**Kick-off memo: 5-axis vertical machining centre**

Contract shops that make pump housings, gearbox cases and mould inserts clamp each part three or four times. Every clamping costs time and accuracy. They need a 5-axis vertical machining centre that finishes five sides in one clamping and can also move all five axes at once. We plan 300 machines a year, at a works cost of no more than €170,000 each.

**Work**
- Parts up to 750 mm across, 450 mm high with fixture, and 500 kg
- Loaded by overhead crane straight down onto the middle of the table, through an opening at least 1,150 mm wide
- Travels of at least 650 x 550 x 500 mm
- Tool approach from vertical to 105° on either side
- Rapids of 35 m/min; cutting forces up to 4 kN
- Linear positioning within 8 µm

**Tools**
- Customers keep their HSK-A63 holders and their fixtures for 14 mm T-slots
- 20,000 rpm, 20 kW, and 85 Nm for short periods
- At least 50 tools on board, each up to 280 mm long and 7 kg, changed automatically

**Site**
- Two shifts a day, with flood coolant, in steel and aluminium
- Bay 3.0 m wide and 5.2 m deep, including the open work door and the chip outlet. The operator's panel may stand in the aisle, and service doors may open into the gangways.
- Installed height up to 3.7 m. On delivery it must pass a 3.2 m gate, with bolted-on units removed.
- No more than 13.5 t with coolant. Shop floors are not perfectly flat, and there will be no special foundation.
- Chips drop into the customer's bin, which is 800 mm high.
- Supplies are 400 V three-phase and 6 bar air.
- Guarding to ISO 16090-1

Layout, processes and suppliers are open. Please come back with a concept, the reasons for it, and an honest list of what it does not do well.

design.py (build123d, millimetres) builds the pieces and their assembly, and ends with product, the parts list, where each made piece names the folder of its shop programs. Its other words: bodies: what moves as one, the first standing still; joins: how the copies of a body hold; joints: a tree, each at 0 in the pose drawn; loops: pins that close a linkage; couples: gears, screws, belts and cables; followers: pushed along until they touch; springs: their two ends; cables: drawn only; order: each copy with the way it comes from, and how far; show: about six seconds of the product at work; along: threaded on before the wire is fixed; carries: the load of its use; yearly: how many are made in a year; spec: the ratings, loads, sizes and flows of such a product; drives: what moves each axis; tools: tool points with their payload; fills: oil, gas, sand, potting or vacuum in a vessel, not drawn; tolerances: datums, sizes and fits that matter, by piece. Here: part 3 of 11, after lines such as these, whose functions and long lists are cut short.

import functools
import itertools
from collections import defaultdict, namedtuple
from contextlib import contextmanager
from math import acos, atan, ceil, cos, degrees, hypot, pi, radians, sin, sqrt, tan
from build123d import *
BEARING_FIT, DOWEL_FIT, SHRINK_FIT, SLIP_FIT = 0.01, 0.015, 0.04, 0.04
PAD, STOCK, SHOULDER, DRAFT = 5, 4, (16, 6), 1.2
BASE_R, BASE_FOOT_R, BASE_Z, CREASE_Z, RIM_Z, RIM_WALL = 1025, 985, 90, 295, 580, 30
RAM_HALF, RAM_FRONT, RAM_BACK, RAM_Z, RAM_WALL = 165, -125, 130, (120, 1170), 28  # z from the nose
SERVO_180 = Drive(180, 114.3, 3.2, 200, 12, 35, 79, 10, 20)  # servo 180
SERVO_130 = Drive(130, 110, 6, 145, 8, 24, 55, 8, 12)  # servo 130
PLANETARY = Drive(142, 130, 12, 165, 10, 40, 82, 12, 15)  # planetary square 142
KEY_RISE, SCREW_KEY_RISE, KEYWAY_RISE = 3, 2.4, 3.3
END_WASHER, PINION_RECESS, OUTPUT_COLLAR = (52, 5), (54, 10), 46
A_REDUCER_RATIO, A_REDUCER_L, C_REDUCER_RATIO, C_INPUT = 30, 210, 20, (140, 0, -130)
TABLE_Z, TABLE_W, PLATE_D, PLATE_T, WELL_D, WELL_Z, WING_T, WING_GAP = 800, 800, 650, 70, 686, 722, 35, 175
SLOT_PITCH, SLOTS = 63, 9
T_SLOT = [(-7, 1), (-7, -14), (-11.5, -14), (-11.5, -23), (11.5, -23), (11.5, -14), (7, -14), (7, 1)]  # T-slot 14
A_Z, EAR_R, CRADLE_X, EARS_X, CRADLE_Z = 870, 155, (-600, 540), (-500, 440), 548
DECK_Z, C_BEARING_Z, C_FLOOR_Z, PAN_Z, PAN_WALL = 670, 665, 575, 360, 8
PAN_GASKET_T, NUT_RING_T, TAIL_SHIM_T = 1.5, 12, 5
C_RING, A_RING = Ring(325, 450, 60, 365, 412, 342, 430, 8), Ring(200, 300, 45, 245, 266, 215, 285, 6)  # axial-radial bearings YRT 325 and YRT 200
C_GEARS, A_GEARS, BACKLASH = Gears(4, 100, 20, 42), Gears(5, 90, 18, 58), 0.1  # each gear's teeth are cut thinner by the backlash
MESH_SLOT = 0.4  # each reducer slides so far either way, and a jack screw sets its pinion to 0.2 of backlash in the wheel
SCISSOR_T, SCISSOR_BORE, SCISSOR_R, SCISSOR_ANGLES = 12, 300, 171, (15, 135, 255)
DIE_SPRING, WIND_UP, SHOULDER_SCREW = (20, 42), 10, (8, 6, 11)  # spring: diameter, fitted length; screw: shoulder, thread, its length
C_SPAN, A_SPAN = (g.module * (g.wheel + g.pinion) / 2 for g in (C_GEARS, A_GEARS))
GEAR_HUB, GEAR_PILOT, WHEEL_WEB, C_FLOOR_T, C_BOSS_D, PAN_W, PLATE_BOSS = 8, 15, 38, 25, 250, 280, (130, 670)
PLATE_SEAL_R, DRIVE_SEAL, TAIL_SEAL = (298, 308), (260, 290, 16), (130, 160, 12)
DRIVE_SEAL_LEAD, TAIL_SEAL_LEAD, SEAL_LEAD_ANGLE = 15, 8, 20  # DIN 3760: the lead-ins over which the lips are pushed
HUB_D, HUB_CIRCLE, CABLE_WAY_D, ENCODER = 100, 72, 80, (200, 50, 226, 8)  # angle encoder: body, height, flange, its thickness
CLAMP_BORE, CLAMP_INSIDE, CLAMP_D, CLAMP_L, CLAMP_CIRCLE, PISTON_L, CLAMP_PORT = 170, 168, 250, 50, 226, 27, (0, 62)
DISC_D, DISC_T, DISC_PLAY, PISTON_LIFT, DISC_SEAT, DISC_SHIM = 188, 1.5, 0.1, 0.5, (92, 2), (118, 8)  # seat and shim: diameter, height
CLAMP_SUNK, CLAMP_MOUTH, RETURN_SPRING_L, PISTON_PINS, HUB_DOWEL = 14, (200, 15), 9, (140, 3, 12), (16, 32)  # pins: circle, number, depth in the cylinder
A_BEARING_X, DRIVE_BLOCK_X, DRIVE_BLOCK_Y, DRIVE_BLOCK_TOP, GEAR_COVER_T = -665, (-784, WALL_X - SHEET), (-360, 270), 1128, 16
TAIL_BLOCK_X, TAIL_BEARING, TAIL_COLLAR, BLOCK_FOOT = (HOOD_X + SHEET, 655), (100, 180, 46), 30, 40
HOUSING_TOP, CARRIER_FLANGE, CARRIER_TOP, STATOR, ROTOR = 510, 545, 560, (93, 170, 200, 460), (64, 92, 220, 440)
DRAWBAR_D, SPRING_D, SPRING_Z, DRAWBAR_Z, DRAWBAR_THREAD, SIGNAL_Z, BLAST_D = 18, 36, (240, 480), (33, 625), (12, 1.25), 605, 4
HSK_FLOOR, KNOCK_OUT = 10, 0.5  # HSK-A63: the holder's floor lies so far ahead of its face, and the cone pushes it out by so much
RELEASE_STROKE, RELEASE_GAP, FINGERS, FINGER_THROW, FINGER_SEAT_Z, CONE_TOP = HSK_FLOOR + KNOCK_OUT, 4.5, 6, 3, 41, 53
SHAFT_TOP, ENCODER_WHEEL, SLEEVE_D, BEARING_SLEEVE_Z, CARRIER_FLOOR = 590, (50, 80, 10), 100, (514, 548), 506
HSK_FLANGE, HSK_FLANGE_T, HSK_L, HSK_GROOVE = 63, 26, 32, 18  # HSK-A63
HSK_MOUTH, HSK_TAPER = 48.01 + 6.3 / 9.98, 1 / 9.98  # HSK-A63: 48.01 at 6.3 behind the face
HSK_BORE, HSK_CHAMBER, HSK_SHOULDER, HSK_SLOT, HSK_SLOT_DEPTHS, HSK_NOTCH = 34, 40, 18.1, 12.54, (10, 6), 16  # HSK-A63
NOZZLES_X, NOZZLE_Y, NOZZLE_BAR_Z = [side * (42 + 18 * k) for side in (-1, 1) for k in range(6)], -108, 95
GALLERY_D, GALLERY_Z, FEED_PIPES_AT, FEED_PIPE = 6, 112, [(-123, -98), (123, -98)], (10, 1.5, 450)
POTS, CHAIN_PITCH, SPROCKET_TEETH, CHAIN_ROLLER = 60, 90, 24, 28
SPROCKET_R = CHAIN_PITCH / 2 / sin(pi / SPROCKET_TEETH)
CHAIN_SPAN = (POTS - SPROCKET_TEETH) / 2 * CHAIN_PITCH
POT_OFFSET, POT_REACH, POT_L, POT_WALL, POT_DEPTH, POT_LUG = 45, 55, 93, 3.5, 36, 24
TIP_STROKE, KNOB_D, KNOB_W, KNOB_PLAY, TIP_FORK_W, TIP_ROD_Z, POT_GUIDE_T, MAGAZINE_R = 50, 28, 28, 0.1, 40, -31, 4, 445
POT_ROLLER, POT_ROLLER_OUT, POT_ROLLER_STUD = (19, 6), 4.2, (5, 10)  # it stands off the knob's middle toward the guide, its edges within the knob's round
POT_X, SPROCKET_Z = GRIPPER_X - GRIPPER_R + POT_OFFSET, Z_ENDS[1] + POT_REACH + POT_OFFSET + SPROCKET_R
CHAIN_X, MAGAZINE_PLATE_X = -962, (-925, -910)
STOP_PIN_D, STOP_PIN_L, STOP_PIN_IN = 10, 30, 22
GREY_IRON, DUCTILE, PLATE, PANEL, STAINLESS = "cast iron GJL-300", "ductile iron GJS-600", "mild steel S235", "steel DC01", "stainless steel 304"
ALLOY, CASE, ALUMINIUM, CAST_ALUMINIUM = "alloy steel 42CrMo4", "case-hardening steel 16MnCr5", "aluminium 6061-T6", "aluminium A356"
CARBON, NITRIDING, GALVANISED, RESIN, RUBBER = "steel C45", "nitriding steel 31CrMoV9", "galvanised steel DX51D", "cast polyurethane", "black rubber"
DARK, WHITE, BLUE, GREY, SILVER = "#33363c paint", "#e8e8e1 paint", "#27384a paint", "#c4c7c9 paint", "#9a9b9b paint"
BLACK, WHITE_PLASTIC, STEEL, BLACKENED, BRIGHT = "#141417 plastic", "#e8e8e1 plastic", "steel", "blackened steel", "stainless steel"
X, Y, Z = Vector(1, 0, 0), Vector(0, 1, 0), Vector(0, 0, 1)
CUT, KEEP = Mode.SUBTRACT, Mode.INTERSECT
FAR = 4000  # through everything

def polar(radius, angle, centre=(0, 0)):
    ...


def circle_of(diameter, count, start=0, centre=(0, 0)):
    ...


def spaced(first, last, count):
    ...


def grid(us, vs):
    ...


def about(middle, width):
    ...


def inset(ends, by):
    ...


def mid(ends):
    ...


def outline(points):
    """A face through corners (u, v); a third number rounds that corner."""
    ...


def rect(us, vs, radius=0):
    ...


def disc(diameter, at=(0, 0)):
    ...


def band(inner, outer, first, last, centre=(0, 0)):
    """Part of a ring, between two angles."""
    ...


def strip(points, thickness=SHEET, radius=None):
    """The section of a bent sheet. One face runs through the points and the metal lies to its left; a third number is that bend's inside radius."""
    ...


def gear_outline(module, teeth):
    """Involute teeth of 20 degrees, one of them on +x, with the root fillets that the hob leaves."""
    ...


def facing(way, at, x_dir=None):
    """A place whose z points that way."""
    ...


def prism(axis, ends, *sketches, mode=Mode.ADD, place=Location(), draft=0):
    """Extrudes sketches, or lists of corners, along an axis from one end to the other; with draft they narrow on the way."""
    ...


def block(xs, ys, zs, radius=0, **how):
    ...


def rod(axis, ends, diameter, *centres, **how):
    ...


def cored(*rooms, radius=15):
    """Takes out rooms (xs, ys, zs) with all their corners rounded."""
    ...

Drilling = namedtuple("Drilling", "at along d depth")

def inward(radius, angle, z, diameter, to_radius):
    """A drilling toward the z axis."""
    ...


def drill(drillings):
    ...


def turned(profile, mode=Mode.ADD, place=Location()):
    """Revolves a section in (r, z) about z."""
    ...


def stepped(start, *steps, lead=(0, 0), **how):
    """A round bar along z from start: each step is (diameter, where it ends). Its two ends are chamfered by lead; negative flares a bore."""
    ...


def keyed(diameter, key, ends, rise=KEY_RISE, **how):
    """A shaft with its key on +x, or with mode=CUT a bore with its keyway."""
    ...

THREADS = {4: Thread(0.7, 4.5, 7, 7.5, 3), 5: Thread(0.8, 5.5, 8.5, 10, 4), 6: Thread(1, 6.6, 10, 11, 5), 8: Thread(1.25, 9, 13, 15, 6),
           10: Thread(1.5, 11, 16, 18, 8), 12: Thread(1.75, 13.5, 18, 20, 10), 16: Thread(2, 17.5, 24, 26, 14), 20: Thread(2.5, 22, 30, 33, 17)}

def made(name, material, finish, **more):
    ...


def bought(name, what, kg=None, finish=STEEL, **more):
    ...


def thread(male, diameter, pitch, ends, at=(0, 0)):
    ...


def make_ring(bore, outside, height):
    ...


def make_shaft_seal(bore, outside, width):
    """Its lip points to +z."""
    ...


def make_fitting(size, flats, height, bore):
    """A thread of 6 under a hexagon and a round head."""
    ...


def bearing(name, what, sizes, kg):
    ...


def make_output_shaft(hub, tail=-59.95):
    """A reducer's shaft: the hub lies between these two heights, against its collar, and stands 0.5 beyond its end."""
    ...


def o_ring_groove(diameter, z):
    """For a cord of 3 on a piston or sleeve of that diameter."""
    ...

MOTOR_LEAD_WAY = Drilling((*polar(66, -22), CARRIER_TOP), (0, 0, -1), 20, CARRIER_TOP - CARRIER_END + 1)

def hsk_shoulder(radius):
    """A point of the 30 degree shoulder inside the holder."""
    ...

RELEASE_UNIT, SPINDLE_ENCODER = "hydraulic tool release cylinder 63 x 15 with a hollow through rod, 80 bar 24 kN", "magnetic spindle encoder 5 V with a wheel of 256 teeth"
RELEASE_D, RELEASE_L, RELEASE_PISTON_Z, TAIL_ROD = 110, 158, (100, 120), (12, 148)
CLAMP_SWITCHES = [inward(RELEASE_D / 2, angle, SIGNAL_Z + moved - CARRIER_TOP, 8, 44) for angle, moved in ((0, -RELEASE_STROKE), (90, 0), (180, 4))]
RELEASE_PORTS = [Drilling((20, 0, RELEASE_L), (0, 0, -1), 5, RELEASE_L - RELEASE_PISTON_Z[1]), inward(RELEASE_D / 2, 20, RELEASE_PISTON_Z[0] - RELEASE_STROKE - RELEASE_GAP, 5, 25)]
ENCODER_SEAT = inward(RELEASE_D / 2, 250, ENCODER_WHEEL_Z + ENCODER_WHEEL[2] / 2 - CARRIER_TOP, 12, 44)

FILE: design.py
@bought("Release cylinder", RELEASE_UNIT, 6, "aluminium",
        threads=[{"male": False, "d": seat.d, "pitch": 1, "from": list(seat.at), "to": list(Vector(seat.at) + Vector(seat.along) * seat.depth)} for seat in (*CLAMP_SWITCHES, ENCODER_SEAT)])
def make_release_cylinder():
    with BuildPart() as part:
        stepped(0, (150, 12), (RELEASE_D, RELEASE_L), lead=(0, 3), place=Rot(0, 0, 45))
        stepped(0, (90, 75), (24.06, RELEASE_PISTON_Z[0] - RELEASE_STROKE - RELEASE_GAP), (63.06, RELEASE_PISTON_Z[1]), (TAIL_ROD[0] + 0.06, TAIL_ROD[1] + 1), (BLAST_D, RELEASE_L), mode=CUT, place=Rot(0, 0, 45))
        drill([*CLAMP_SWITCHES, ENCODER_SEAT, *RELEASE_PORTS])
        rod(Z, (0, 12), MOTOR_LEAD_WAY.d + 1, MOTOR_LEAD_WAY.at[:2], mode=CUT)
    return part.part


@bought("Release piston", RELEASE_UNIT, 0.6)
def make_release_piston():
    """Its tail rod stays in the cap's seal over the whole stroke, and keeps the blast air apart from the oil."""
    with BuildPart() as part:
        stepped(DRAWBAR_Z[1] + RELEASE_GAP - CARRIER_TOP, (24, RELEASE_PISTON_Z[0]), (63, RELEASE_PISTON_Z[1]), TAIL_ROD)
        rod(Z, (0, RELEASE_L), BLAST_D, mode=CUT)
    return part.part


def make_sensor(diameter, reach):
    """Its threaded barrel reaches so far in from the wall at z = 0."""
    with BuildPart() as part:
        stepped(-reach, (diameter, 8), (diameter - 2, 16))
        prism(Z, (0.1, 4), circle_of((diameter + 5) / cos(pi / 6), 6))
    return part.part


for name, what, diameter, target in (("Clamp switch", "inductive proximity switch M8, 24 V", 8, SPRING_D + 1), ("Encoder head", SPINDLE_ENCODER, 12, ENCODER_WHEEL[1] + 0.6)):
    reach = (RELEASE_D - target) / 2
    bought(name, what, 0.03, "chrome", threads=[thread(True, diameter, 1, (-reach, 0))])(functools.partial(make_sensor, diameter, reach))
bought("Encoder wheel", SPINDLE_ENCODER, 0.24)(functools.partial(make_ring, *ENCODER_WHEEL))


@bought("Tool", "HSK-A63 slim shrink-fit holder with a 4 mm end mill", 0.9)
def make_tool():
    flange, small, bore, chamber = HSK_FLANGE / 2, (HSK_MOUTH - HSK_L * HSK_TAPER) / 2, HSK_BORE / 2, HSK_CHAMBER / 2
    with BuildPart() as part:
        turned([(0, -130), (2, -130), (2, -108), (5.5, -108), (9.5, -45), (9.5, -HSK_FLANGE_T - 4, 7), (26, -HSK_FLANGE_T - 4), (26, -HSK_FLANGE_T), (flange, -HSK_FLANGE_T), (flange, -HSK_GROOVE - 4.2), (27.5, -HSK_GROOVE - 1.9),
                (27.5, 1.9 - HSK_GROOVE), (flange, 4.2 - HSK_GROOVE), (flange, 0), (HSK_MOUTH / 2 + BEARING_FIT, 0), (small + BEARING_FIT, HSK_L),
                (bore, HSK_L), hsk_shoulder(bore), hsk_shoulder(chamber), (chamber, -HSK_FLOOR), (0, -HSK_FLOOR)])
        for xs, depth in zip(((0, flange), (-flange, 0)), HSK_SLOT_DEPTHS):
            block(xs, about(0, HSK_SLOT), (HSK_L - depth, HSK_L), mode=CUT)
        for ys in ((-flange, -26.5), (26.5, flange)):
            prism(Y, ys, rect(about(0, HSK_NOTCH), (-40, -4), 7.9), mode=CUT)  # notches for the gripper
        drill([inward(flange, 228, -7, 10, flange - 5)])  # for the data chip
    return part.part


# The left gallery feeds six coolant nozzles, the right one six air nozzles
BAR_HALF, BAR_Y = RAM_HALF - 1, (RAM_FRONT + 1, -90)
GALLERIES = [Drilling((side * BAR_HALF, NOZZLE_Y, GALLERY_Z), (-side, 0, 0), GALLERY_D, BAR_HALF - 36) for side in (-1, 1)]
NOZZLE_SEATS = [Drilling((x, NOZZLE_Y, NOZZLE_BAR_Z), (0, 0, 1), 14, 10) for x in NOZZLES_X]
NOZZLE_FEEDS = [Drilling((x, NOZZLE_Y, NOZZLE_BAR_Z), (0, 0, 1), 4, GALLERY_Z - NOZZLE_BAR_Z) for x in NOZZLES_X]
BAR_INLETS = [Drilling((x, NOZZLE_Y, RAM_Z[0]), (0, 0, -1), 5.5, RAM_Z[0] - GALLERY_Z) for x, _ in FEED_PIPES_AT]
BAR_SEAL_SEATS = [Drilling((x, mid((y, NOZZLE_Y)), RAM_Z[0]), (0, 0, -1), 20, 1.6) for x, y in FEED_PIPES_AT]


@made("Nozzle bar", ALUMINIUM, BLUE)
def make_nozzle_bar():
    with BuildPart() as part:
        block((-BAR_HALF, BAR_HALF), BAR_Y, (NOZZLE_BAR_Z, RAM_Z[0]), 8)
        drill(NOZZLE_SEATS + BAR_SEAL_SEATS + GALLERIES)
        drill(NOZZLE_FEEDS + BAR_INLETS)
    return part.part


make_feed_pipe = made("Feed pipe", STAINLESS, BRIGHT)(functools.partial(make_ring, FEED_PIPE[0] - 2 * FEED_PIPE[1], FEED_PIPE[0], FEED_PIPE[2]))


@bought("Nozzle", "press-in ball nozzle 14 with a tube of 5", 0.012, "brass", material="brass C360")
def make_nozzle():
    with BuildPart() as part:
        turned([(1.5, -24), (2.5, -24), (2.5, -4), (5, -2), (5, -1), (7 + SHRINK_FIT / 2, -1), (7 + SHRINK_FIT / 2, 10), (1.5, 10)])
    return part.part


# ======== Tilting rotary table


def make_table_ring(ring, inner):
    """The inner ring's two collars enclose the outer ring."""
    low, high = ring.height / 3, 2 * ring.height / 3
    with BuildPart() as part:
        if inner:
            turned(rect((ring.bore / 2, ring.collar / 2), (0, ring.height)))
            turned(rect((ring.web / 2 - 0.04, ring.outside), (low - 0.04, high + 0.04)), mode=CUT)
        else:
            turned(rect((ring.web / 2, ring.outside / 2), (low, high)))
    return part.part


for axis_name, ring, kg in (("C", C_RING, 25), ("A", A_RING, 10)):
    what = f"axial-radial roller bearing {ring.bore} x {ring.outside} x {ring.height}"
    bought(f"{axis_name} bearing inner ring", what, 0.65 * kg)(functools.partial(make_table_ring, ring, True))
    bought(f"{axis_name} bearing outer ring", what, 0.35 * kg)(functools.partial(make_table_ring, ring, False))
# Takes the screws that pass through the plain holes of the C bearing's outer ring
make_c_nut_ring = made("C nut ring", CARBON, BLACKENED)(functools.partial(make_ring, C_RING.collar + 2, C_RING.outside - 1, NUT_RING_T))
bearing("Tail bearing", "sealed cylindrical roller bearing", TAIL_BEARING, 4.8)
for name, sizes in (("Drive seal", DRIVE_SEAL), ("Tail seal", TAIL_SEAL)):
    bought(name, "radial shaft seal {} x {} x {}".format(*sizes), None, RUBBER, material="rubber FKM")(functools.partial(make_shaft_seal, *sizes))
SEAL_GROOVE_Z = WELL_Z - 6


@bought("Plate seal", "axial lip seal 596 x 616", None, RUBBER, material="rubber FKM")
def make_plate_seal():
    (inner, outer), lip = PLATE_SEAL_R, TABLE_Z - PLATE_T
    with BuildPart() as part:
        turned([(inner, SEAL_GROOVE_Z), (outer, SEAL_GROOVE_Z), (outer, WELL_Z + 1), (inner + 4, WELL_Z + 1), (outer + 2, lip), (outer, lip), (inner, WELL_Z + 2)])
    return part.part


ANGLE_ENCODER = "absolute angle encoder with a hollow shaft of 100, 5 V"


@bought("Angle encoder case", ANGLE_ENCODER, 2.4, SILVER)
def make_angle_encoder_case():
    body, height, flange, flange_t = ENCODER
    with BuildPart() as part:
        stepped(0, (flange, flange_t), (body, height), lead=(0, 3))
        stepped(0, (116.1, 19.95), (150.1, 30.05), (116.1, height), mode=CUT)
    return part.part


@bought("Angle encoder shaft", ANGLE_ENCODER, 0.9)
def make_angle_encoder_shaft():
    with BuildPart() as part:
        stepped(2, (116, 20), (150, 30), (116, ENCODER[1]))
        rod(Z, (0, ENCODER[1]), HUB_D, mode=CUT)
    return part.part


@made("Clamp disc", "spring steel", STEEL)
def make_clamp_disc():
    with BuildPart() as part:
        rod(Z, (DISC_PLAY, DISC_PLAY + DISC_T), DISC_D)
    return part.part


@made("Disc shim", CARBON, STEEL)
def make_disc_shim():
    """Carries the clamp disc on its raised seat. Its back is ground at assembly, until the disc stands off the clamping face by its play."""
    with BuildPart() as part:
        stepped(0, (DISC_SHIM[0], DISC_SHIM[1] - DISC_SEAT[1]), (DISC_SEAT[0], DISC_SHIM[1]))
    return part.part


PISTON_FACE, CLAMP_FLANGE = DISC_PLAY + DISC_T + PISTON_LIFT, CLAMP_L - 11
PISTON_SEAL_Z, CLAMP_DEPTH = PISTON_FACE + PISTON_L - 7, PISTON_FACE + PISTON_L
CLAMP_INLET = Drilling((*CLAMP_PORT, CLAMP_L), (0, 0, -1), 5, CLAMP_L - CLAMP_DEPTH + 1)
PISTON_PINS_AT = circle_of(*PISTON_PINS[:2], 30)
PISTON_SOCKETS = [Drilling((*at, CLAMP_DEPTH), (0, 0, -1), STOP_PIN_D + 0.1, STOP_PIN_L - PISTON_PINS[2]) for at in PISTON_PINS_AT]
bought("Return spring", f"crest-to-crest wave spring for a bore of {CLAMP_MOUTH[0]}, free length 16, 700 N", 0.1, BLACKENED)(functools.partial(make_ring, DISC_D + 1, CLAMP_MOUTH[0] - 0.5, RETURN_SPRING_L))


@made("Clamp piston", ALLOY, STEEL)
def make_clamp_piston():
    """Its rim presses the disc on the face at z = 0. Three dowels in the cylinder take its torque, and the wave spring lifts it off."""
    with BuildPart() as part:
        stepped(PISTON_FACE, (DISC_D, RETURN_SPRING_L), (CLAMP_MOUTH[0] - 1, CLAMP_MOUTH[1] - 0.5), (CLAMP_BORE - 0.06, CLAMP_DEPTH), lead=(0.5, 1))
        stepped(0, (CLAMP_INSIDE, PISTON_FACE + 1.5), (HUB_D, PISTON_FACE + 13), mode=CUT)
        o_ring_groove(CLAMP_BORE, PISTON_SEAL_Z)
        drill(PISTON_SOCKETS)
    return part.part


@made("Clamp cylinder", ALLOY, BLACKENED)
def make_clamp_cylinder():
    with BuildPart() as part:
        stepped(0, (CLAMP_D, CLAMP_FLANGE), (CLAMP_CIRCLE - 20, CLAMP_L), lead=(0.5, 1))
        stepped(0, CLAMP_MOUTH, lead=(-0.5, 0), mode=CUT)
        stepped(CLAMP_MOUTH[1], (CLAMP_BORE, CLAMP_DEPTH), (CLAMP_BORE - 16, CLAMP_DEPTH + 1), lead=(-1.5, 0), mode=CUT)
        drill([CLAMP_INLET])
    return part.part


SLOTS_Y = spaced(*about(0, (SLOTS - 1) * SLOT_PITCH), SLOTS)


def t_slots():
    prism(X, about(0, TABLE_W), *[[(y + u, TABLE_Z + v) for u, v in T_SLOT] for y in SLOTS_Y], mode=CUT)


def cradle_plan(by=0, radius=25):
    left, right = inset(CRADLE_X, by)
    side, front, ear = TABLE_W / 2 - by / 2, PLATE_D / 2 - by, EAR_R - by / 2
    return [(u, v, radius) for u, v in ((-side, -front), (side, -front), (right, -ear), (right, ear), (side, front), (-side, front), (left, ear), (left, -ear))]


C_SEAT_Z, C_FLOOR_TOP, PILOT_L = C_BEARING_Z + C_RING.height / 3, C_FLOOR_Z + C_FLOOR_T, 8
LIFTING_SOCKETS = [Drilling((x, y - 20, z), (0, 1, 0), diameter, depth) for diameter, depth in ((44, 24), (16, 45))
                   for x, y, z in ((-355, -PLATE_D / 2, 738), (320, -PLATE_D / 2, 738), (-170, 22 - PLATE_D / 2, 590))]
C_GREASE_WAY = Drilling((0, PLATE_D / 2, C_SEAT_Z + 14), (0, -1, 0), 5, (PLATE_D - C_RING.outside) / 2 + 2)
CRADLE_CHIN = (25, 690)  # front and back lean in by so much below that height
CHIN_SLOPE = Vector(0, CRADLE_CHIN[0], CRADLE_CHIN[1] - CRADLE_Z).normalized()
# A grease tube ends just short of the teeth of each gear stage
GREASE_TUBE_L = 105
C_TEETH_WAY = Drilling(tuple(Vector(0, PLATE_D / 2 - CRADLE_CHIN[0], CRADLE_Z) + CHIN_SLOPE * 70), tuple(X.cross(CHIN_SLOPE)), 5, 50)
A_TEETH_WAY = Drilling((DRIVE_BLOCK_X[0] + 37, -180, DRIVE_BLOCK_TOP - 0.75), (0, 0, -1), 5, 22)


@bought("Grease tube", f"grease nipple M6 with an extension tube 4 x {GREASE_TUBE_L}", None, "zinc steel", material=STEEL, threads=[thread(True, 6, 1, (-6, 0))])
def make_grease_tube():
    with BuildPart() as part:
        add(make_fitting(6, 7, 11, 2))
        turned(rect((1, 2), (-GREASE_TUBE_L, -6)))
    return part.part


def reducer_slot(u, v):
    """Planetary square 142 mount, drawn out toward the wheel."""
    return rect(about(u, PLANETARY.spigot + 2 * MESH_SLOT), about(v, PLANETARY.spigot), PLANETARY.spigot / 2)


LEFT_EAR_CORE = [(25, 320, -65), (0, 260, 10), (-13, 170, 80)]  # steps: reach from the ear's face, width, rise over the axis


@made("Cradle", DUCTILE, "#2f323a paint")
def make_cradle():
    front, top, floor, (lean, chin) = PLATE_D / 2, TABLE_Z - WING_T, (C_FLOOR_Z, C_FLOOR_TOP), CRADLE_CHIN
    with BuildPart(mode=Mode.PRIVATE) as vaults:
        prism(Z, (DECK_Z, top - 30), *(outline(cradle_plan(60)) - disc(WELL_D + 44)).faces())
        fillet([edge for edge in vaults.edges().filter_by(Axis.Z) if abs(edge.center().X) < front], 20)
        chamfer(vaults.edges().group_by(Axis.Z)[-1], 12)
    with BuildPart() as part:
        prism(X, CRADLE_X, [(lean - front, CRADLE_Z), (front - lean, CRADLE_Z), (front, chin), (front, top), (0, A_Z + 1.42 * EAR_R, EAR_R), (-front, top), (-front, chin)])
        prism(Z, (0, FAR), cradle_plan(), mode=KEEP)
        # The dropped bridge between the ears, and the plate's well
        prism(Y, (-FAR, FAR), [(-TABLE_W / 2 - 30, top), (TABLE_W / 2 + 25, top), (EARS_X[1], TABLE_Z), (EARS_X[1], FAR), (EARS_X[0] - 20, FAR), (EARS_X[0] - 20, A_Z + EAR_R)], mode=CUT)
        block(about(0, 2 * WING_GAP), (-FAR, FAR), (WELL_Z, FAR), mode=CUT)
        stepped(DECK_Z, (C_RING.collar + 4, C_SEAT_Z), (C_RING.outside, WELL_Z), (WELL_D, TABLE_Z), mode=CUT)
        turned(rect(PLATE_SEAL_R, (SEAL_GROOVE_Z, WELL_Z)), mode=CUT)
        # Gear room, open below and cored up under the wings and into both ears
        prism(Z, (CRADLE_Z, DECK_Z), cradle_plan(60), mode=CUT)
        add(vaults.part, mode=CUT)
        cored(((EARS_X[1] + 20, CRADLE_X[1] - 40), about(0, 170), (DECK_Z - 40, A_Z + 90)),
              *[((CRADLE_X[0] + 55, EARS_X[0] + reach), about(0, width), (DECK_Z + 20, A_Z + rise)) for reach, width, rise in LEFT_EAR_CORE])
        # The floor that carries reducer, encoder and clamp
        block(inset(CRADLE_X, 50), about(0, 170), floor, 20)
        rod(Z, floor, C_BOSS_D)
        prism(Z, floor, reducer_slot(-C_SPAN, 0), disc(CLAMP_INSIDE), disc(80, (C_RING.outer_circle / 2, 0)), disc(80, (CRADLE_X[0] + 150, 0)), mode=CUT)  # planetary square 142 mount
        # Pilots of the journals, and the cable way from the left one into the gear room
        rod(X, (CRADLE_X[0], CRADLE_X[0] + PILOT_L), A_RING.bore, (0, A_Z), mode=CUT)
        rod(X, (CRADLE_X[1] - PILOT_L, CRADLE_X[1]), TAIL_BEARING[0], (0, A_Z), mode=CUT)
        rod(X, (CRADLE_X[0], CRADLE_X[0] + 90), CABLE_WAY_D, (0, A_Z), mode=CUT)
        block((CRADLE_X[0] + 42, CRADLE_X[0] + 95), about(0, 70), (DECK_Z - 30, A_Z), 15, mode=CUT)
        drill([*LIFTING_SOCKETS, C_GREASE_WAY, C_TEETH_WAY])
    return part.part


def cradle_pan_casting():
    """Parted at the top of its flange."""
    xs, ys, top = (-C_SPAN - 100, 255), about(0, PAN_W), CRADLE_Z + STOCK
    with BuildPart(mode=Mode.PRIVATE) as room:
        prism(Z, (top, PAN_Z + PAN_WALL), rect(inset(xs, PAN_WALL), inset(ys, PAN_WALL), 40 - PAN_WALL), draft=2)
        fillet(room.edges().group_by(Axis.Z)[0], 12)
    with BuildPart() as part:
        prism(Z, (top, PAN_Z), rect(xs, ys, 40), draft=2)
        fillet(part.edges().group_by(Axis.Z)[0], 12 + PAN_WALL)
        prism(Z, (top, CRADLE_Z - PAN_WALL), cradle_plan(28), draft=2)
        fillet(part.faces().filter_by(Plane.XY).sort_by(Axis.Z)[1].inner_wires()[0].edges(), 5)
        add(room.part, mode=CUT)
    return part.part


@made("Cradle pan", CAST_ALUMINIUM, "#1f2127 paint")
def make_cradle_pan():
    with BuildPart() as part:
        add(cradle_pan_casting())
        block((-FAR, FAR), (-FAR, FAR), (CRADLE_Z, FAR), mode=CUT)
    return part.part


PAN_GAP, PAN_RIM = 0.8 * PAN_GASKET_T, cradle_plan(44)
PAN_SCREWS = (grid(spaced(-350, 350, 7), about(0, PLATE_D - 88)) + grid(inset(CRADLE_X, 44), (-70, 70))
              + [(mid((a[0], b[0])), mid((a[1], b[1]))) for a, b in zip(PAN_RIM[1::2], PAN_RIM[2::2] + PAN_RIM[:1])])


@made("Pan gasket", "rubber NBR", RUBBER)
def make_pan_gasket():
    with BuildPart() as part:
        prism(Z, (CRADLE_Z - PAN_GASKET_T, CRADLE_Z), outline(cradle_plan(30)) - outline(cradle_plan(60)))
    return part.part


# A screw stands beside every slot of a wing
WING_SCREWS = [(x, y) for x, pitches in ((372, 1), (355, 5), (300, 9)) for y in about(0, pitches * SLOT_PITCH)]


@made("Table wing", DUCTILE, STEEL)
def make_table_wing():
    with BuildPart() as part:
        block((WING_GAP, TABLE_W / 2), about(0, PLATE_D), (TABLE_Z - WING_T, TABLE_Z))
        rod(Z, (0, TABLE_Z), WELL_D, mode=CUT)
        t_slots()
    return part.part


PLATE_SEAT_Z = C_BEARING_Z + C_RING.height
PLATE_STEPS = [(PLATE_BOSS[0], PLATE_SEAT_Z - 15), (C_RING.bore, PLATE_SEAT_Z), (C_RING.collar, TABLE_Z - PLATE_T), (PLATE_D, TABLE_Z)]
LOCATING_HOLES = [Drilling((*at, TABLE_Z), (0, 0, -1), 14, 25) for at in grid(about(0, 5 * SLOT_PITCH), about(0, 5 * SLOT_PITCH))]
C_HUB_Z, CENTRE_RECESS = (C_FLOOR_Z - DISC_PLAY + DISC_SHIM[1], PLATE_BOSS[1] + 5), (90, TABLE_Z - 25)


def plate_pockets():
    """Cast between the ribs of the underside."""
    for diameter, circle, count in ((64, 226, 8), (70, 504, 16)):
        prism(Z, (PLATE_BOSS[1] + 20, TABLE_Z - 45), *[disc(diameter, at) for at in circle_of(circle, count, 180 / count)], draft=4, mode=CUT)
    rod(Z, (PLATE_BOSS[1] - STOCK, TABLE_Z - 65), 46, draft=4, mode=CUT)

def turned_plate():
    with BuildPart() as part:
        stepped(PLATE_BOSS[1], *PLATE_STEPS, lead=(1, 1))
        rod(Z, C_HUB_Z, HUB_D + SLIP_FIT, mode=CUT)
        stepped(TABLE_Z - 45, (50, CENTRE_RECESS[1]), (CENTRE_RECESS[0], TABLE_Z), mode=CUT)  # centring bore 50 H7
    return part.part


@made("Rotary plate", DUCTILE, STEEL)
def make_rotary_plate():
    with BuildPart() as part:
        add(turned_plate())
        plate_pockets()
        t_slots()
        drill(LOCATING_HOLES)
    return part.part


@made("C hub", ALLOY, STEEL)
def make_c_hub():
    """Carries the plate's turn down through the encoder to the clamp disc."""
    with BuildPart() as part:
        stepped(C_HUB_Z[0], (HUB_D + BEARING_FIT, C_HUB_Z[1]), lead=(1, 1))
    return part.part


def wheel_teeth(gears, side):
    """Turned to that side until they bear on the pinion."""
    return Rot(0, 0, side * degrees(2 * BACKLASH / gears.module / gears.wheel)) * gear_outline(gears.module, gears.wheel)


def spring_pockets(side):
    """Each spring lies half in the wheel and half in the ring, and bears on that end of the pocket. It drops in slack, and is wound up as the pinion goes in."""
    diameter, length = DIE_SPRING
    return [Rot(0, 0, angle) * rect(about(SCISSOR_R, diameter + 7), about(-side * WIND_UP / 2, length + WIND_UP), 3.5) for angle in SCISSOR_ANGLES]


def split_of(gears):
    return GEAR_HUB + gears.width - SCISSOR_T


def make_wheel(gears, ring, pilot):
    """Its hub bears on the bearing's inner ring at z = 0; the teeth lie above, and over them the spigot of the scissor ring."""
    split = split_of(gears)
    with BuildPart() as part:
        prism(Z, (GEAR_HUB, split), wheel_teeth(gears, -1))
        rod(Z, (0, GEAR_HUB), ring.web + 10)
        stepped(split, (SCISSOR_BORE - 2 * SLIP_FIT, split + SCISSOR_T), lead=(0, 1))
        if pilot:
            rod(Z, (-GEAR_PILOT, 0), ring.bore)
            rod(Z, (-FAR, FAR), SCISSOR_BORE - 20, mode=CUT)
        else:
            stepped(-FAR, (ring.bore, WHEEL_WEB), (SCISSOR_BORE - 20, FAR), mode=CUT)
        prism(Z, (split - DIE_SPRING[0] / 2, split), *spring_pockets(-1), mode=CUT)
    return part.part


SCISSOR_SLOTS = [Rot(0, 0, angle + 60) * rect(about(SCISSOR_R, 9), about(WIND_UP / 2, 9 + WIND_UP), 4.5) for angle in SCISSOR_ANGLES]
WINDING_HOLES = [Drilling((*polar(SCISSOR_R, angle + 30), 0), (0, 0, 1), 6.6, SCISSOR_T) for angle in SCISSOR_ANGLES]  # for a pin spanner
C_HEAD_ROOMS = [Drilling((*at, 0), (0, 0, 1), 24, SCISSOR_T) for at in circle_of(C_RING.inner_circle, 12, degrees(WIND_UP / C_RING.inner_circle))]  # for the heads of the wheel's screws


def make_scissor_ring(gears, head_rooms):
    with BuildPart() as part:
        prism(Z, (0, SCISSOR_T), wheel_teeth(gears, 1))
        prism(Z, (0, SCISSOR_T), disc(SCISSOR_BORE), *SCISSOR_SLOTS, mode=CUT)
        prism(Z, (0, DIE_SPRING[0] / 2), *spring_pockets(1), mode=CUT)
        drill(WINDING_HOLES + head_rooms)
    return part.part


bought("Die spring", "die spring ISO 10243, extra heavy, 20 across, free length 51, 149 N/mm", 0.05, "#d9b62a paint", material="spring steel")(functools.partial(make_ring, DIE_SPRING[0] / 2, DIE_SPRING[0] - 0.6, DIE_SPRING[1]))


@bought("Shoulder screw", "shoulder screw ISO 7379, shoulder 8 x 12, M6", None, BLACKENED, material=STEEL, threads=[thread(True, SHOULDER_SCREW[1], 1, (-SHOULDER_SCREW[2], 0))])
def make_shoulder_screw():
    """Its head keeps the scissor ring on its wheel, and leaves it free to turn."""
    (shoulder, size, length), under = SHOULDER_SCREW, SCISSOR_T + SLIP_FIT
    with BuildPart() as part:
        stepped(-length, (size, 0), (shoulder, under), (13, under + 5.5), lead=(0.6, 0.5))
        prism(Z, (under + 2, under + 5.5), circle_of(4 / cos(pi / 6), 6), mode=CUT)
    return part.part


def make_pinion(gears):
    with BuildPart() as part:
        prism(Z, (0, gears.width), Rot(0, 0, 180 / gears.pinion) * gear_outline(gears.module, gears.pinion))
        keyed(PLANETARY.shaft, PLANETARY.key, (0, gears.width), KEYWAY_RISE, mode=CUT)  # keyed hub 40
        rod(Z, (gears.width - PINION_RECESS[1], gears.width), PINION_RECESS[0], mode=CUT)  # for the end washer
    return part.part


make_c_gear = made("C gear", NITRIDING, STEEL)(functools.partial(make_wheel, C_GEARS, C_RING, True))
make_a_gear = made("A gear", NITRIDING, STEEL)(functools.partial(make_wheel, A_GEARS, A_RING, False))
make_c_scissor_ring = made("C scissor ring", NITRIDING, STEEL)(functools.partial(make_scissor_ring, C_GEARS, C_HEAD_ROOMS))
make_a_scissor_ring = made("A scissor ring", NITRIDING, STEEL)(functools.partial(make_scissor_ring, A_GEARS, []))
make_c_pinion = made("C pinion", NITRIDING, STEEL)(functools.partial(make_pinion, C_GEARS))
make_a_pinion = made("A pinion", NITRIDING, STEEL)(functools.partial(make_pinion, A_GEARS))

A_REDUCER, C_REDUCER = f"planetary reducer 142, {A_REDUCER_RATIO}:1, 800 Nm, backlash 1 arcmin", f"right-angle planetary reducer 142, {C_REDUCER_RATIO}:1, 500 Nm, backlash 1 arcmin"
A_MOTOR_SEAT, C_MOTOR_SEAT = Pos(0, 0, -A_REDUCER_L), facing(-X, C_INPUT)
A_INPUT_L, C_INPUT_L = A_REDUCER_L - 30, C_INPUT[0] - PLANETARY.shaft / 2 - 1
A_PINION_SEAT, C_PINION_SEAT = ((PLANETARY.shaft_l - gears.width, PLANETARY.shaft_l - PINION_RECESS[1]) for gears in (A_GEARS, C_GEARS))


def make_reducer_input(motor, reach):
    with BuildPart() as part:
        stepped(10, (motor.shaft + 14, motor.shaft_l + 5), (20, reach))
        keyed(motor.shaft, motor.key, (0, motor.shaft_l + 1), KEYWAY_RISE, mode=CUT)
    return part.part


def reducer_case(length, motor, seat, reach):
    block(about(0, PLANETARY.flange), about(0, PLANETARY.flange), (-PLANETARY.flange_t, 0), 8)
    stepped(-length, (138, 0), (PLANETARY.spigot - 0.02, PLANETARY.spigot_h))
    block(about(0, motor.flange), about(0, motor.flange), (0, 35), 8, place=seat)
    rod(Z, (35, 110), 110, place=seat)
    stepped(-60, (PLANETARY.shaft + 10.1, -39.9), (OUTPUT_COLLAR + 0.1, PLANETARY.spigot_h), mode=CUT)
    stepped(0, (motor.spigot, motor.spigot_h + 0.5), (motor.shaft + 14.1, motor.shaft_l + 6), (20.1, reach + 2), mode=CUT, place=seat)


@bought("A reducer case", A_REDUCER, 17, SILVER)
def make_a_reducer_case():
    with BuildPart() as part:
        reducer_case(A_REDUCER_L - 60, SERVO_180, A_MOTOR_SEAT, A_INPUT_L)
    return part.part


@bought("C reducer case", C_REDUCER, 19, SILVER)
def make_c_reducer_case():
    with BuildPart() as part:
        reducer_case(200, SERVO_130, C_MOTOR_SEAT, C_INPUT_L)
        rod(Z, (C_INPUT[2] - 21, 0), PLANETARY.shaft + 0.1, mode=CUT)
    return part.part


@bought("A reducer shaft", A_REDUCER)
def make_a_reducer_shaft():
    with BuildPart() as part:
        add(make_output_shaft(A_PINION_SEAT))
        rod(Z, (0, A_INPUT_L + 0.5), 20.2, mode=CUT, place=A_MOTOR_SEAT)  # the sun shaft runs in the planet carrier
    return part.part


bought("C reducer shaft", C_REDUCER)(functools.partial(make_output_shaft, C_PINION_SEAT, C_INPUT[2] - 20))
bought("A reducer input", A_REDUCER)(functools.partial(make_reducer_input, SERVO_180, A_INPUT_L))
bought("C reducer input", C_REDUCER)(functools.partial(make_reducer_input, SERVO_130, C_INPUT_L))

DRIVE_SHOULDER = CRADLE_X[0] - A_BEARING_X
TAIL_CAP_T, SLEEVE_SEAT_L, JOURNAL_RECESS = 12, 25, (170, 30)
DRIVE_JOURNAL_L, TAIL_JOURNAL_L = DRIVE_SHOULDER + A_RING.height + 40, TAIL_BLOCK_X[1] + TAIL_CAP_T + DISC_PLAY - DISC_SHIM[1] - CRADLE_X[1]
JOURNAL_FLOOR = DRIVE_JOURNAL_L - JOURNAL_RECESS[1]


def seal_lead(diameter, shoulder, length):
    """The cone that opens a seal's lip, at the shoulder where its seat begins."""
    turned([(diameter / 2, shoulder - length), (diameter / 2, shoulder), (diameter / 2 - round(length * tan(radians(SEAL_LEAD_ANGLE)), 1), shoulder)], mode=CUT)


@made("Drive journal", ALLOY, STEEL)
def make_drive_journal():
    with BuildPart() as part:
        stepped(1 - PILOT_L, (A_RING.bore - SLIP_FIT, 0), (DRIVE_SEAL[0], DRIVE_SHOULDER), (A_RING.bore, DRIVE_SHOULDER + A_RING.height), (A_RING.bore - SLIP_FIT, DRIVE_JOURNAL_L), lead=(1, 2))
        seal_lead(DRIVE_SEAL[0], DRIVE_SHOULDER, DRIVE_SEAL_LEAD)
        stepped(-PILOT_L, (CABLE_WAY_D, JOURNAL_FLOOR - SLEEVE_SEAT_L), (HUB_D, JOURNAL_FLOOR), (JOURNAL_RECESS[0], DRIVE_JOURNAL_L), lead=(0, -1), mode=CUT)
    return part.part


@made("Encoder sleeve", CARBON, BLACKENED)
def make_encoder_sleeve():
    """Carries the tilt out through the gear cover to the encoder; the table's cables and hoses run inside it."""
    start, end = JOURNAL_FLOOR - SLEEVE_SEAT_L, CRADLE_X[0] - DRIVE_BLOCK_X[0] + GEAR_COVER_T + ENCODER[1] + 5
    with BuildPart() as part:
        stepped(start, (HUB_D + SHRINK_FIT, JOURNAL_FLOOR + 5), (HUB_D + BEARING_FIT, end), lead=(1, 1))
        stepped(start, (CABLE_WAY_D, end), lead=(0, -3), mode=CUT)
    return part.part


@made("Tail journal", ALLOY, STEEL)
def make_tail_journal():
    with BuildPart() as part:
        stepped(1 - PILOT_L, (TAIL_BEARING[0] - SLIP_FIT, 0), (TAIL_SEAL[0], TAIL_COLLAR), (TAIL_BEARING[0] + 2 * BEARING_FIT, TAIL_COLLAR + TAIL_BEARING[2]), (TAIL_BEARING[0] - SLIP_FIT, TAIL_JOURNAL_L), lead=(1, 1))
        seal_lead(TAIL_SEAL[0], TAIL_COLLAR, TAIL_SEAL_LEAD)
    return part.part


make_tail_spacer = made("Tail spacer", CARBON, BLACKENED)(functools.partial(make_ring, TAIL_BEARING[0], DISC_SHIM[0], TAIL_JOURNAL_L - TAIL_COLLAR - TAIL_BEARING[2]))

A_SEAT_X = A_BEARING_X - A_RING.height / 3
GEAR_ROOM_X = A_SEAT_X - A_RING.height / 3
DRIVE_BLOCK_Z = (RIM_Z + 25, DRIVE_BLOCK_TOP)


def drive_block_casting():
    """Parted at the cover's face."""
    xs, (front, back), sole, foot = inset(DRIVE_BLOCK_X, -STOCK), DRIVE_BLOCK_Y, RIM_Z - STOCK - 1.5, RIM_Z + BLOCK_FOOT
    with BuildPart(mode=Mode.PRIVATE) as room:
        prism(X, (xs[0], GEAR_ROOM_X), rect(inset(DRIVE_BLOCK_Y, 28), inset(DRIVE_BLOCK_Z, 17), 60), draft=2)
        fillet(room.edges().group_by(Axis.X)[-1], 8)
    with BuildPart() as part:
        prism(X, xs, [(front - 70, sole, 5), (back + 70, sole, 5), (back + 70, foot, 8), (back, foot, 8), (back, DRIVE_BLOCK_TOP, 20), (front, DRIVE_BLOCK_TOP, 20), (front, foot, 8), (front - 70, foot, 8)], draft=DRAFT)
        add(room.part, mode=CUT)
        prism(X, (GEAR_ROOM_X, xs[1]), disc(A_RING.collar - STOCK, (0, A_Z)), draft=2, mode=CUT)
    return part.part


@made("Drive block", GREY_IRON, DARK)
def make_drive_block():
    with BuildPart() as part:
        add(drive_block_casting())
        block(DRIVE_BLOCK_X, (-FAR, FAR), (RIM_Z, FAR), mode=KEEP)
        stepped(GEAR_ROOM_X - 1, (A_RING.outside, A_SEAT_X), (A_RING.collar + 4, DRIVE_BLOCK_X[1] - DRIVE_SEAL[2]), (DRIVE_SEAL[1], 0), mode=CUT, place=facing(X, (0, 0, A_Z)))
        drill([A_TEETH_WAY])
    return part.part


def gear_cover_outline():
    """With an ear for the jack block."""
    return rect(DRIVE_BLOCK_Y, DRIVE_BLOCK_Z, 20) + rect(about(DRIVE_BLOCK_Y[0], 40), about(A_Z, 80), 12)


@made("Gear cover", PLATE, DARK)
def make_gear_cover():
    xs = (DRIVE_BLOCK_X[0] - GEAR_COVER_T, DRIVE_BLOCK_X[0])
    with BuildPart() as part:
        prism(X, xs, gear_cover_outline())
        prism(X, xs, reducer_slot(-A_SPAN, A_Z), disc(HUB_D + 2, (0, A_Z)), mode=CUT)  # planetary square 142 mount; way of the encoder sleeve
    return part.part


TAIL_SOLE, TAIL_SIDE, TAIL_FOOT = RIM_Z + TAIL_SHIM_T, 130, 175
TAIL_SEAT = (TAIL_SIDE + 6, RIM_Z + BLOCK_FOOT - STOCK)  # of the screw heads on the feet


def tail_block_casting():
    """Parted at the cap's face."""
    xs, sole, foot, side = inset(TAIL_BLOCK_X, -STOCK)[::-1], TAIL_SOLE - STOCK - 1.5, RIM_Z + BLOCK_FOOT, TAIL_SIDE
    half = [(side - 30, foot, 25), (side - 30, A_Z - 90, 15), (45, A_Z - side - 5, 100)]
    with BuildPart(mode=Mode.PRIVATE) as pocket:
        prism(X, (xs[0], TAIL_BLOCK_X[0] + 25), [*half, *[(-y, z, radius) for y, z, radius in half[::-1]]], draft=3)
        fillet(pocket.edges().group_by(Axis.X)[0], 8)
    with BuildPart() as part:
        prism(X, xs, [(-TAIL_FOOT, sole, 5), (TAIL_FOOT, sole, 5), (TAIL_FOOT, foot, 6), (side, foot, 5), (side, A_Z + side, side - 1), (-side, A_Z + side, side - 1), (-side, foot, 5), (-TAIL_FOOT, foot, 6)], draft=DRAFT)
        add(pocket.part, mode=CUT)
        prism(X, xs, disc(TAIL_SEAL[1] - STOCK, (0, A_Z)), draft=2, mode=CUT)
    return part.part


@made("Tail block", GREY_IRON, DARK)
def make_tail_block():
    with BuildPart() as part:
        add(tail_block_casting())
        block(TAIL_BLOCK_X, (-FAR, FAR), (TAIL_SOLE, FAR), mode=KEEP)
        for ys in ((-FAR, -TAIL_SEAT[0]), (TAIL_SEAT[0], FAR)):
            block(TAIL_BLOCK_X, ys, (TAIL_SEAT[1], FAR), mode=CUT)
        stepped(0, (TAIL_SEAL[1], TAIL_COLLAR), (TAIL_BEARING[1] - BEARING_FIT, FAR), mode=CUT, place=facing(X, (CRADLE_X[1], 0, A_Z)))
    return part.part


@made("Tail shim", CARBON, STEEL)
def make_tail_shim():
    """Ground at assembly, until both bearings of the tilt axis stand at one height."""
    with BuildPart() as part:
        block(TAIL_BLOCK_X, about(0, 2 * TAIL_FOOT - 6), (RIM_Z, TAIL_SOLE), 5)
    return part.part


@made("Tail cap", CARBON, BLACKENED)
def make_tail_cap():
    """Holds the bearing's outer ring; the clamp disc is pressed on its outer face."""
    reach = CRADLE_X[1] + TAIL_COLLAR + TAIL_BEARING[2] - TAIL_BLOCK_X[1]
    with BuildPart() as part:
        stepped(reach, (TAIL_BEARING[1] - 0.1, 0), (CLAMP_D, TAIL_CAP_T), lead=(1, 0.5))
        stepped(reach, (160, TAIL_CAP_T - 2), (CLAMP_INSIDE, TAIL_CAP_T), mode=CUT)
    return part.part


# ======== Magazine and tool changer


def chain_places():
    """Each roller of the chain in (y, z) from the front sprocket's centre, with the angle by which its pot is turned from hanging."""
    run, bend = (POTS - SPROCKET_TEETH) // 2, [360 * k / SPROCKET_TEETH for k in range(SPROCKET_TEETH // 2)]
    half = [((k * CHAIN_PITCH, -SPROCKET_R), 0) for k in range(run)] + [(polar(SPROCKET_R, a - 90, (CHAIN_SPAN, 0)), a) for a in bend]
    return half + [((CHAIN_SPAN - y, -z), a + 180) for (y, z), a in half]


LINKS = [Pos(0, *at) * Rot(angle, 0, 0) for at, angle in chain_places()]
POT_ON_LINK = Pos(POT_X - CHAIN_X, 0, -POT_OFFSET)


def loop(radius):
    return rect((-radius, CHAIN_SPAN + radius), (-radius, radius), radius)


@bought("Chain", f"roller chain, pitch {CHAIN_PITCH}, {POTS} links with pot forks", None, BLACKENED)
def make_chain():
    reach = POT_X - CHAIN_X
    with BuildPart(mode=Mode.PRIVATE) as fork:
        prism(Y, (-20, 20), [(-12, 10), (-22, 10), (-22, -POT_OFFSET + 5), (reach + 8, -POT_OFFSET + 5), (reach + 4, -POT_OFFSET + 7), (reach - 8, -POT_OFFSET + 7), (reach - 8, -POT_OFFSET - 8), (-12, -POT_OFFSET - 8)])
        block((-FAR, -22), (-12.2, 12.2), (-FAR, FAR), mode=CUT)
        rod(Y, (-20, 20), 8, (reach, -POT_OFFSET), mode=CUT)
    with BuildPart() as part:
        for xs in ((-14, -7.6), (7.6, 14)):
            prism(X, xs, Face(loop(SPROCKET_R + 18).outer_wire(), [loop(SPROCKET_R - 18).outer_wire()]))
        rod(X, (-7.6, 7.6), CHAIN_ROLLER, *[at for at, _ in chain_places()])
        add([link * fork.part for link in LINKS])
    return part.part


POT_AXIS, KNOB_AT = facing(X, (-POT_REACH, 0, POT_OFFSET)), (-TIP_STROKE / 2, -TIP_STROKE / 2)
POT_MOUTH, POT_FLOOR = HSK_MOUTH / 2 + 0.2, POT_DEPTH + POT_WALL
POT_WAIST = POT_MOUTH - POT_DEPTH * HSK_TAPER / 2
POT_SOCKET = [(0, 0), (POT_MOUTH, 0), (POT_WAIST, POT_DEPTH, 1), (0, POT_DEPTH)]  # HSK-A63 taper with play
POT_TAIL = [(0, POT_FLOOR), (POT_WAIST, POT_FLOOR, 1), (POT_WAIST + 1.5, POT_L), (0, POT_L)]
POT_HOOK = [(13.4, POT_DEPTH), (14.4, 15), (16.4, 15), (17.7, 18.4), (17.7, 19), (16.7, 20), (16.4, POT_DEPTH)]
POT_WINDOW = [(17.7, 19), (16.7, 20), (16.4, POT_DEPTH), (16.3, POT_FLOOR), (20.2, POT_FLOOR), (19.6, 19)]


def pot_quarters(section, angle, mode=Mode.ADD):
    for k in range(4):
        revolve(POT_AXIS * Rot(0, 0, 45 + 90 * k - angle / 2) * (Plane.XZ * outline(section)), Axis.Z.located(POT_AXIS), angle, mode=mode)


def pot_dogs(mode=Mode.ADD):
    """One long and one short pair of ribs, like the spindle's dogs: a holder goes home in its pot at one angle only."""
    rib = 2.2
    for side, depth in zip((0, 180), HSK_SLOT_DEPTHS):
        for x in about(0, HSK_SLOT - 0.04 - rib):
            block(about(x, rib), (19.5, POT_MOUTH), (POT_DEPTH + 1, HSK_L - depth + 1), 0.5, draft=0.6, mode=mode, place=POT_AXIS * Rot(0, 0, side))


POT_ROLLER_SEAT = (KNOB_AT[0] + POT_ROLLER_OUT, 0, KNOB_AT[1] + POT_ROLLER[1] / 2 + 0.5)


def roller_room(down_to, mode=Mode.ADD):
    """Between the two cheeks of the knob."""
    block(about(KNOB_AT[0], KNOB_D + 2), about(0, POT_ROLLER[0] + 1.5), (POT_ROLLER_SEAT[2], down_to), draft=-1, mode=mode)


@bought("Pot roller", "sealed ball-bearing track roller 19 x 6 on a stud M5, 950 N", 0.011, threads=[thread(True, POT_ROLLER_STUD[0], 0.8, (-POT_ROLLER_STUD[1], 0))])
def make_pot_roller():
    (diameter, width), (size, length) = POT_ROLLER, POT_ROLLER_STUD
    with BuildPart() as part:
        stepped(-length, (size, 0), (2 * size, 0.5), (diameter, 0.5 + width), lead=(0.6, 0.3))
        prism(Z, (width / 2, width + 0.5), circle_of(3 / cos(pi / 6), 6), mode=CUT)
    return part.part


@made("Pot", "PA6-GF30", BLACK)
def make_pot():
    """About its pin; the tool points along -x. Four hooks snap behind the holder's shoulder. The roller in the knob runs on the pot guide, the knob lies in the tipping fork, and the tail rests on the chain."""
    side, neck, hub, (stud, _, seat) = POT_LUG / 2, 3.2, 14.4, POT_ROLLER_SEAT
    lug = outline([(0, -21, hub / 2), (17, 26), (-17, 26)]) + outline([(neck, -neck), (-neck, neck), (KNOB_AT[0] - neck, KNOB_AT[1] + neck), (KNOB_AT[0] + neck, KNOB_AT[1] - neck)])
    knob = disc(KNOB_D, KNOB_AT) & rect((-FAR, stud + POT_ROLLER[0] / 2 - 1), (-FAR, FAR))
    hollows = [outline([(-5.6, 3.6, 0.5), (-2.6, 7, 4), (2.6, 7, 4), (5.6, 3.6, 0.5), (14, 26), (-14, 26)]), Rot(0, 0, 45) * rect((-22, -hub / 2), (-1.7, 1.7), 1.5)]
    with BuildPart() as part:
        for way in (1, -1):
            prism(Y, (0, way * side), *lug.faces(), draft=1)
            prism(Y, (0, way * KNOB_W / 2), *knob.faces(), draft=1)
            prism(Y, (way * side, way * POT_WALL / 2), *hollows, draft=1, mode=CUT)
            for web, xs in ((POT_WALL, (KNOB_AT[0] - 7, stud - 5)), (11, about(stud, 5))):
                prism(Y, (way * KNOB_W / 2, way * web / 2), rect(xs, (seat + 3, seat + 6.5), 1.5), draft=1, mode=CUT)
            rod(Y, (way * side, 0), 8.4, draft=0.6, mode=CUT)
        roller_room(KNOB_AT[1] - KNOB_D, CUT)
        turned([(0, 0), (POT_FLANGE / 2, 0), (POT_FLANGE / 2, 3), (POT_MOUTH + POT_WALL, POT_WALL, 1), (POT_WAIST + POT_WALL, POT_DEPTH), (POT_WAIST + 1.5 + POT_WALL, POT_L), (0, POT_L)], place=POT_AXIS)
        for room in (POT_SOCKET, POT_TAIL):
            turned(room, mode=CUT, place=POT_AXIS)
        pot_quarters(POT_HOOK, 36)
        pot_dogs()
        pot_quarters(POT_WINDOW, 40, CUT)
    return part.part


GUIDE_FACE, GUIDE_EDGE = KNOB_AT[0] + KNOB_D / 2 + KNOB_PLAY, KNOB_AT[1] + 5  # from the pot's pin
TIP_FORK_BACK, TIP_FORK_FLOOR = GUIDE_FACE + 24, -hypot(*KNOB_AT) - KNOB_D / 2 - 0.6
TIP_CYLINDER, TIP_ROD = f"compact air cylinder 40 x {TIP_STROKE}, 6 bar, with front flange and reed switches", (10, 14)
TIP_FLANGE = MAGAZINE_PLATE_X[1] - POT_X - TIP_FORK_BACK  # from the fork's back


@made("Tipping fork", CARBON, BLACKENED)
def make_tipping_fork():
    """About the pin of the pot at the change point; the knobs pass through its slot as the chain runs."""
    slot = about(KNOB_AT[0], KNOB_D + 2 * KNOB_PLAY)
    with BuildPart() as part:
        block((slot[0] - 6, TIP_FORK_BACK), about(0, TIP_FORK_W), (TIP_FORK_FLOOR - 6, GUIDE_EDGE))
        block(slot, about(0, TIP_FORK_W), (TIP_FORK_FLOOR, 0), mode=CUT)
    return part.part


@bought("Tipping cylinder", TIP_CYLINDER, 0.6, "aluminium")
def make_tipping_cylinder():
    """Along z from the fork's back; a flat on the rod keeps the fork upright."""
    with BuildPart() as part:
        block(about(0, 96), about(0, 46), (TIP_FLANGE, TIP_FLANGE + 10), 4)
        block(about(0, 52), about(0, 52), (TIP_FLANGE, TIP_FLANGE + TIP_STROKE + 50), 6)
        prism(Z, (0, TIP_FLANGE + 25), disc(16.06) & rect((-9, 9), about(0, 14.06)), mode=CUT)
        rod(Z, (TIP_FLANGE + 25, TIP_FLANGE + TIP_STROKE + 37), 40.06, mode=CUT)
    return part.part


@bought("Tipping rod", TIP_CYLINDER, 0.25, threads=[thread(True, TIP_ROD[0], THREADS[TIP_ROD[0]].pitch, (-TIP_ROD[1], 0))])
def make_tipping_rod():
    with BuildPart() as part:
        prism(Z, (0, TIP_FLANGE + 25), disc(16) & rect((-9, 9), about(0, 14)))
        rod(Z, (-TIP_ROD[1], 0), TIP_ROD[0])
        rod(Z, (TIP_FLANGE + 25, TIP_FLANGE + 37), 40)
    return part.part


# The legs of the two pot guides: how far along the run, the angle round the sprocket from straight down, and the width.
# The tools' weight presses the rollers on the guide where the pots hang: there one leg runs the whole length, and the others stand close
FRONT_GUIDE_LEGS = [*[(0, -angle, 60) for angle in (10, 30, 50, 75, 125)], *[(y, 180, 60) for y in (380, 980, 1550)]]
REAR_GUIDE_LEGS = [(CHAIN_SPAN / 2, 0, CHAIN_SPAN - 60), *[(CHAIN_SPAN, angle, 60) for angle in (10, 30, 50, 75, 168)]]
GUIDE_FOOT = 40


def make_pot_guide(front):
    """From the front sprocket's centre. The two keep the pots from tipping all the way round, but for the change point."""
    face, plate, gap = POT_X + GUIDE_FACE - CHAIN_X, MAGAZINE_PLATE_X[0] - CHAIN_X, TIP_FORK_W / 2 + 2
    inner, outer = SPROCKET_R + POT_OFFSET - GUIDE_EDGE, MAGAZINE_R - 3 * POT_GUIDE_T
    leg = strip([(face, -inner - 5), (face, -MAGAZINE_R), (plate, -MAGAZINE_R), (plate, GUIDE_FOOT - MAGAZINE_R)], POT_GUIDE_T)
    with BuildPart() as part:
        if front:
            prism(X, (face, face + POT_GUIDE_T), band(inner, outer, 90, 270) - rect((-gap, gap), (-FAR, 0)), rect((0, CHAIN_SPAN - 1), (inner, outer)))
        else:
            prism(X, (face, face + POT_GUIDE_T), band(inner, outer, -90, 90, (CHAIN_SPAN, 0)), rect((gap, CHAIN_SPAN), (-outer, -inner)))
        for y, angle, width in FRONT_GUIDE_LEGS if front else REAR_GUIDE_LEGS:
            prism(Y, about(0, width), leg, place=Pos(0, y) * Rot(angle, 0, 0))
    return part.part


make_front_pot_guide = made("Front pot guide", GALVANISED, "zinc steel")(functools.partial(make_pot_guide, True))
make_rear_pot_guide = made("Rear pot guide", GALVANISED, "zinc steel")(functools.partial(make_pot_guide, False))
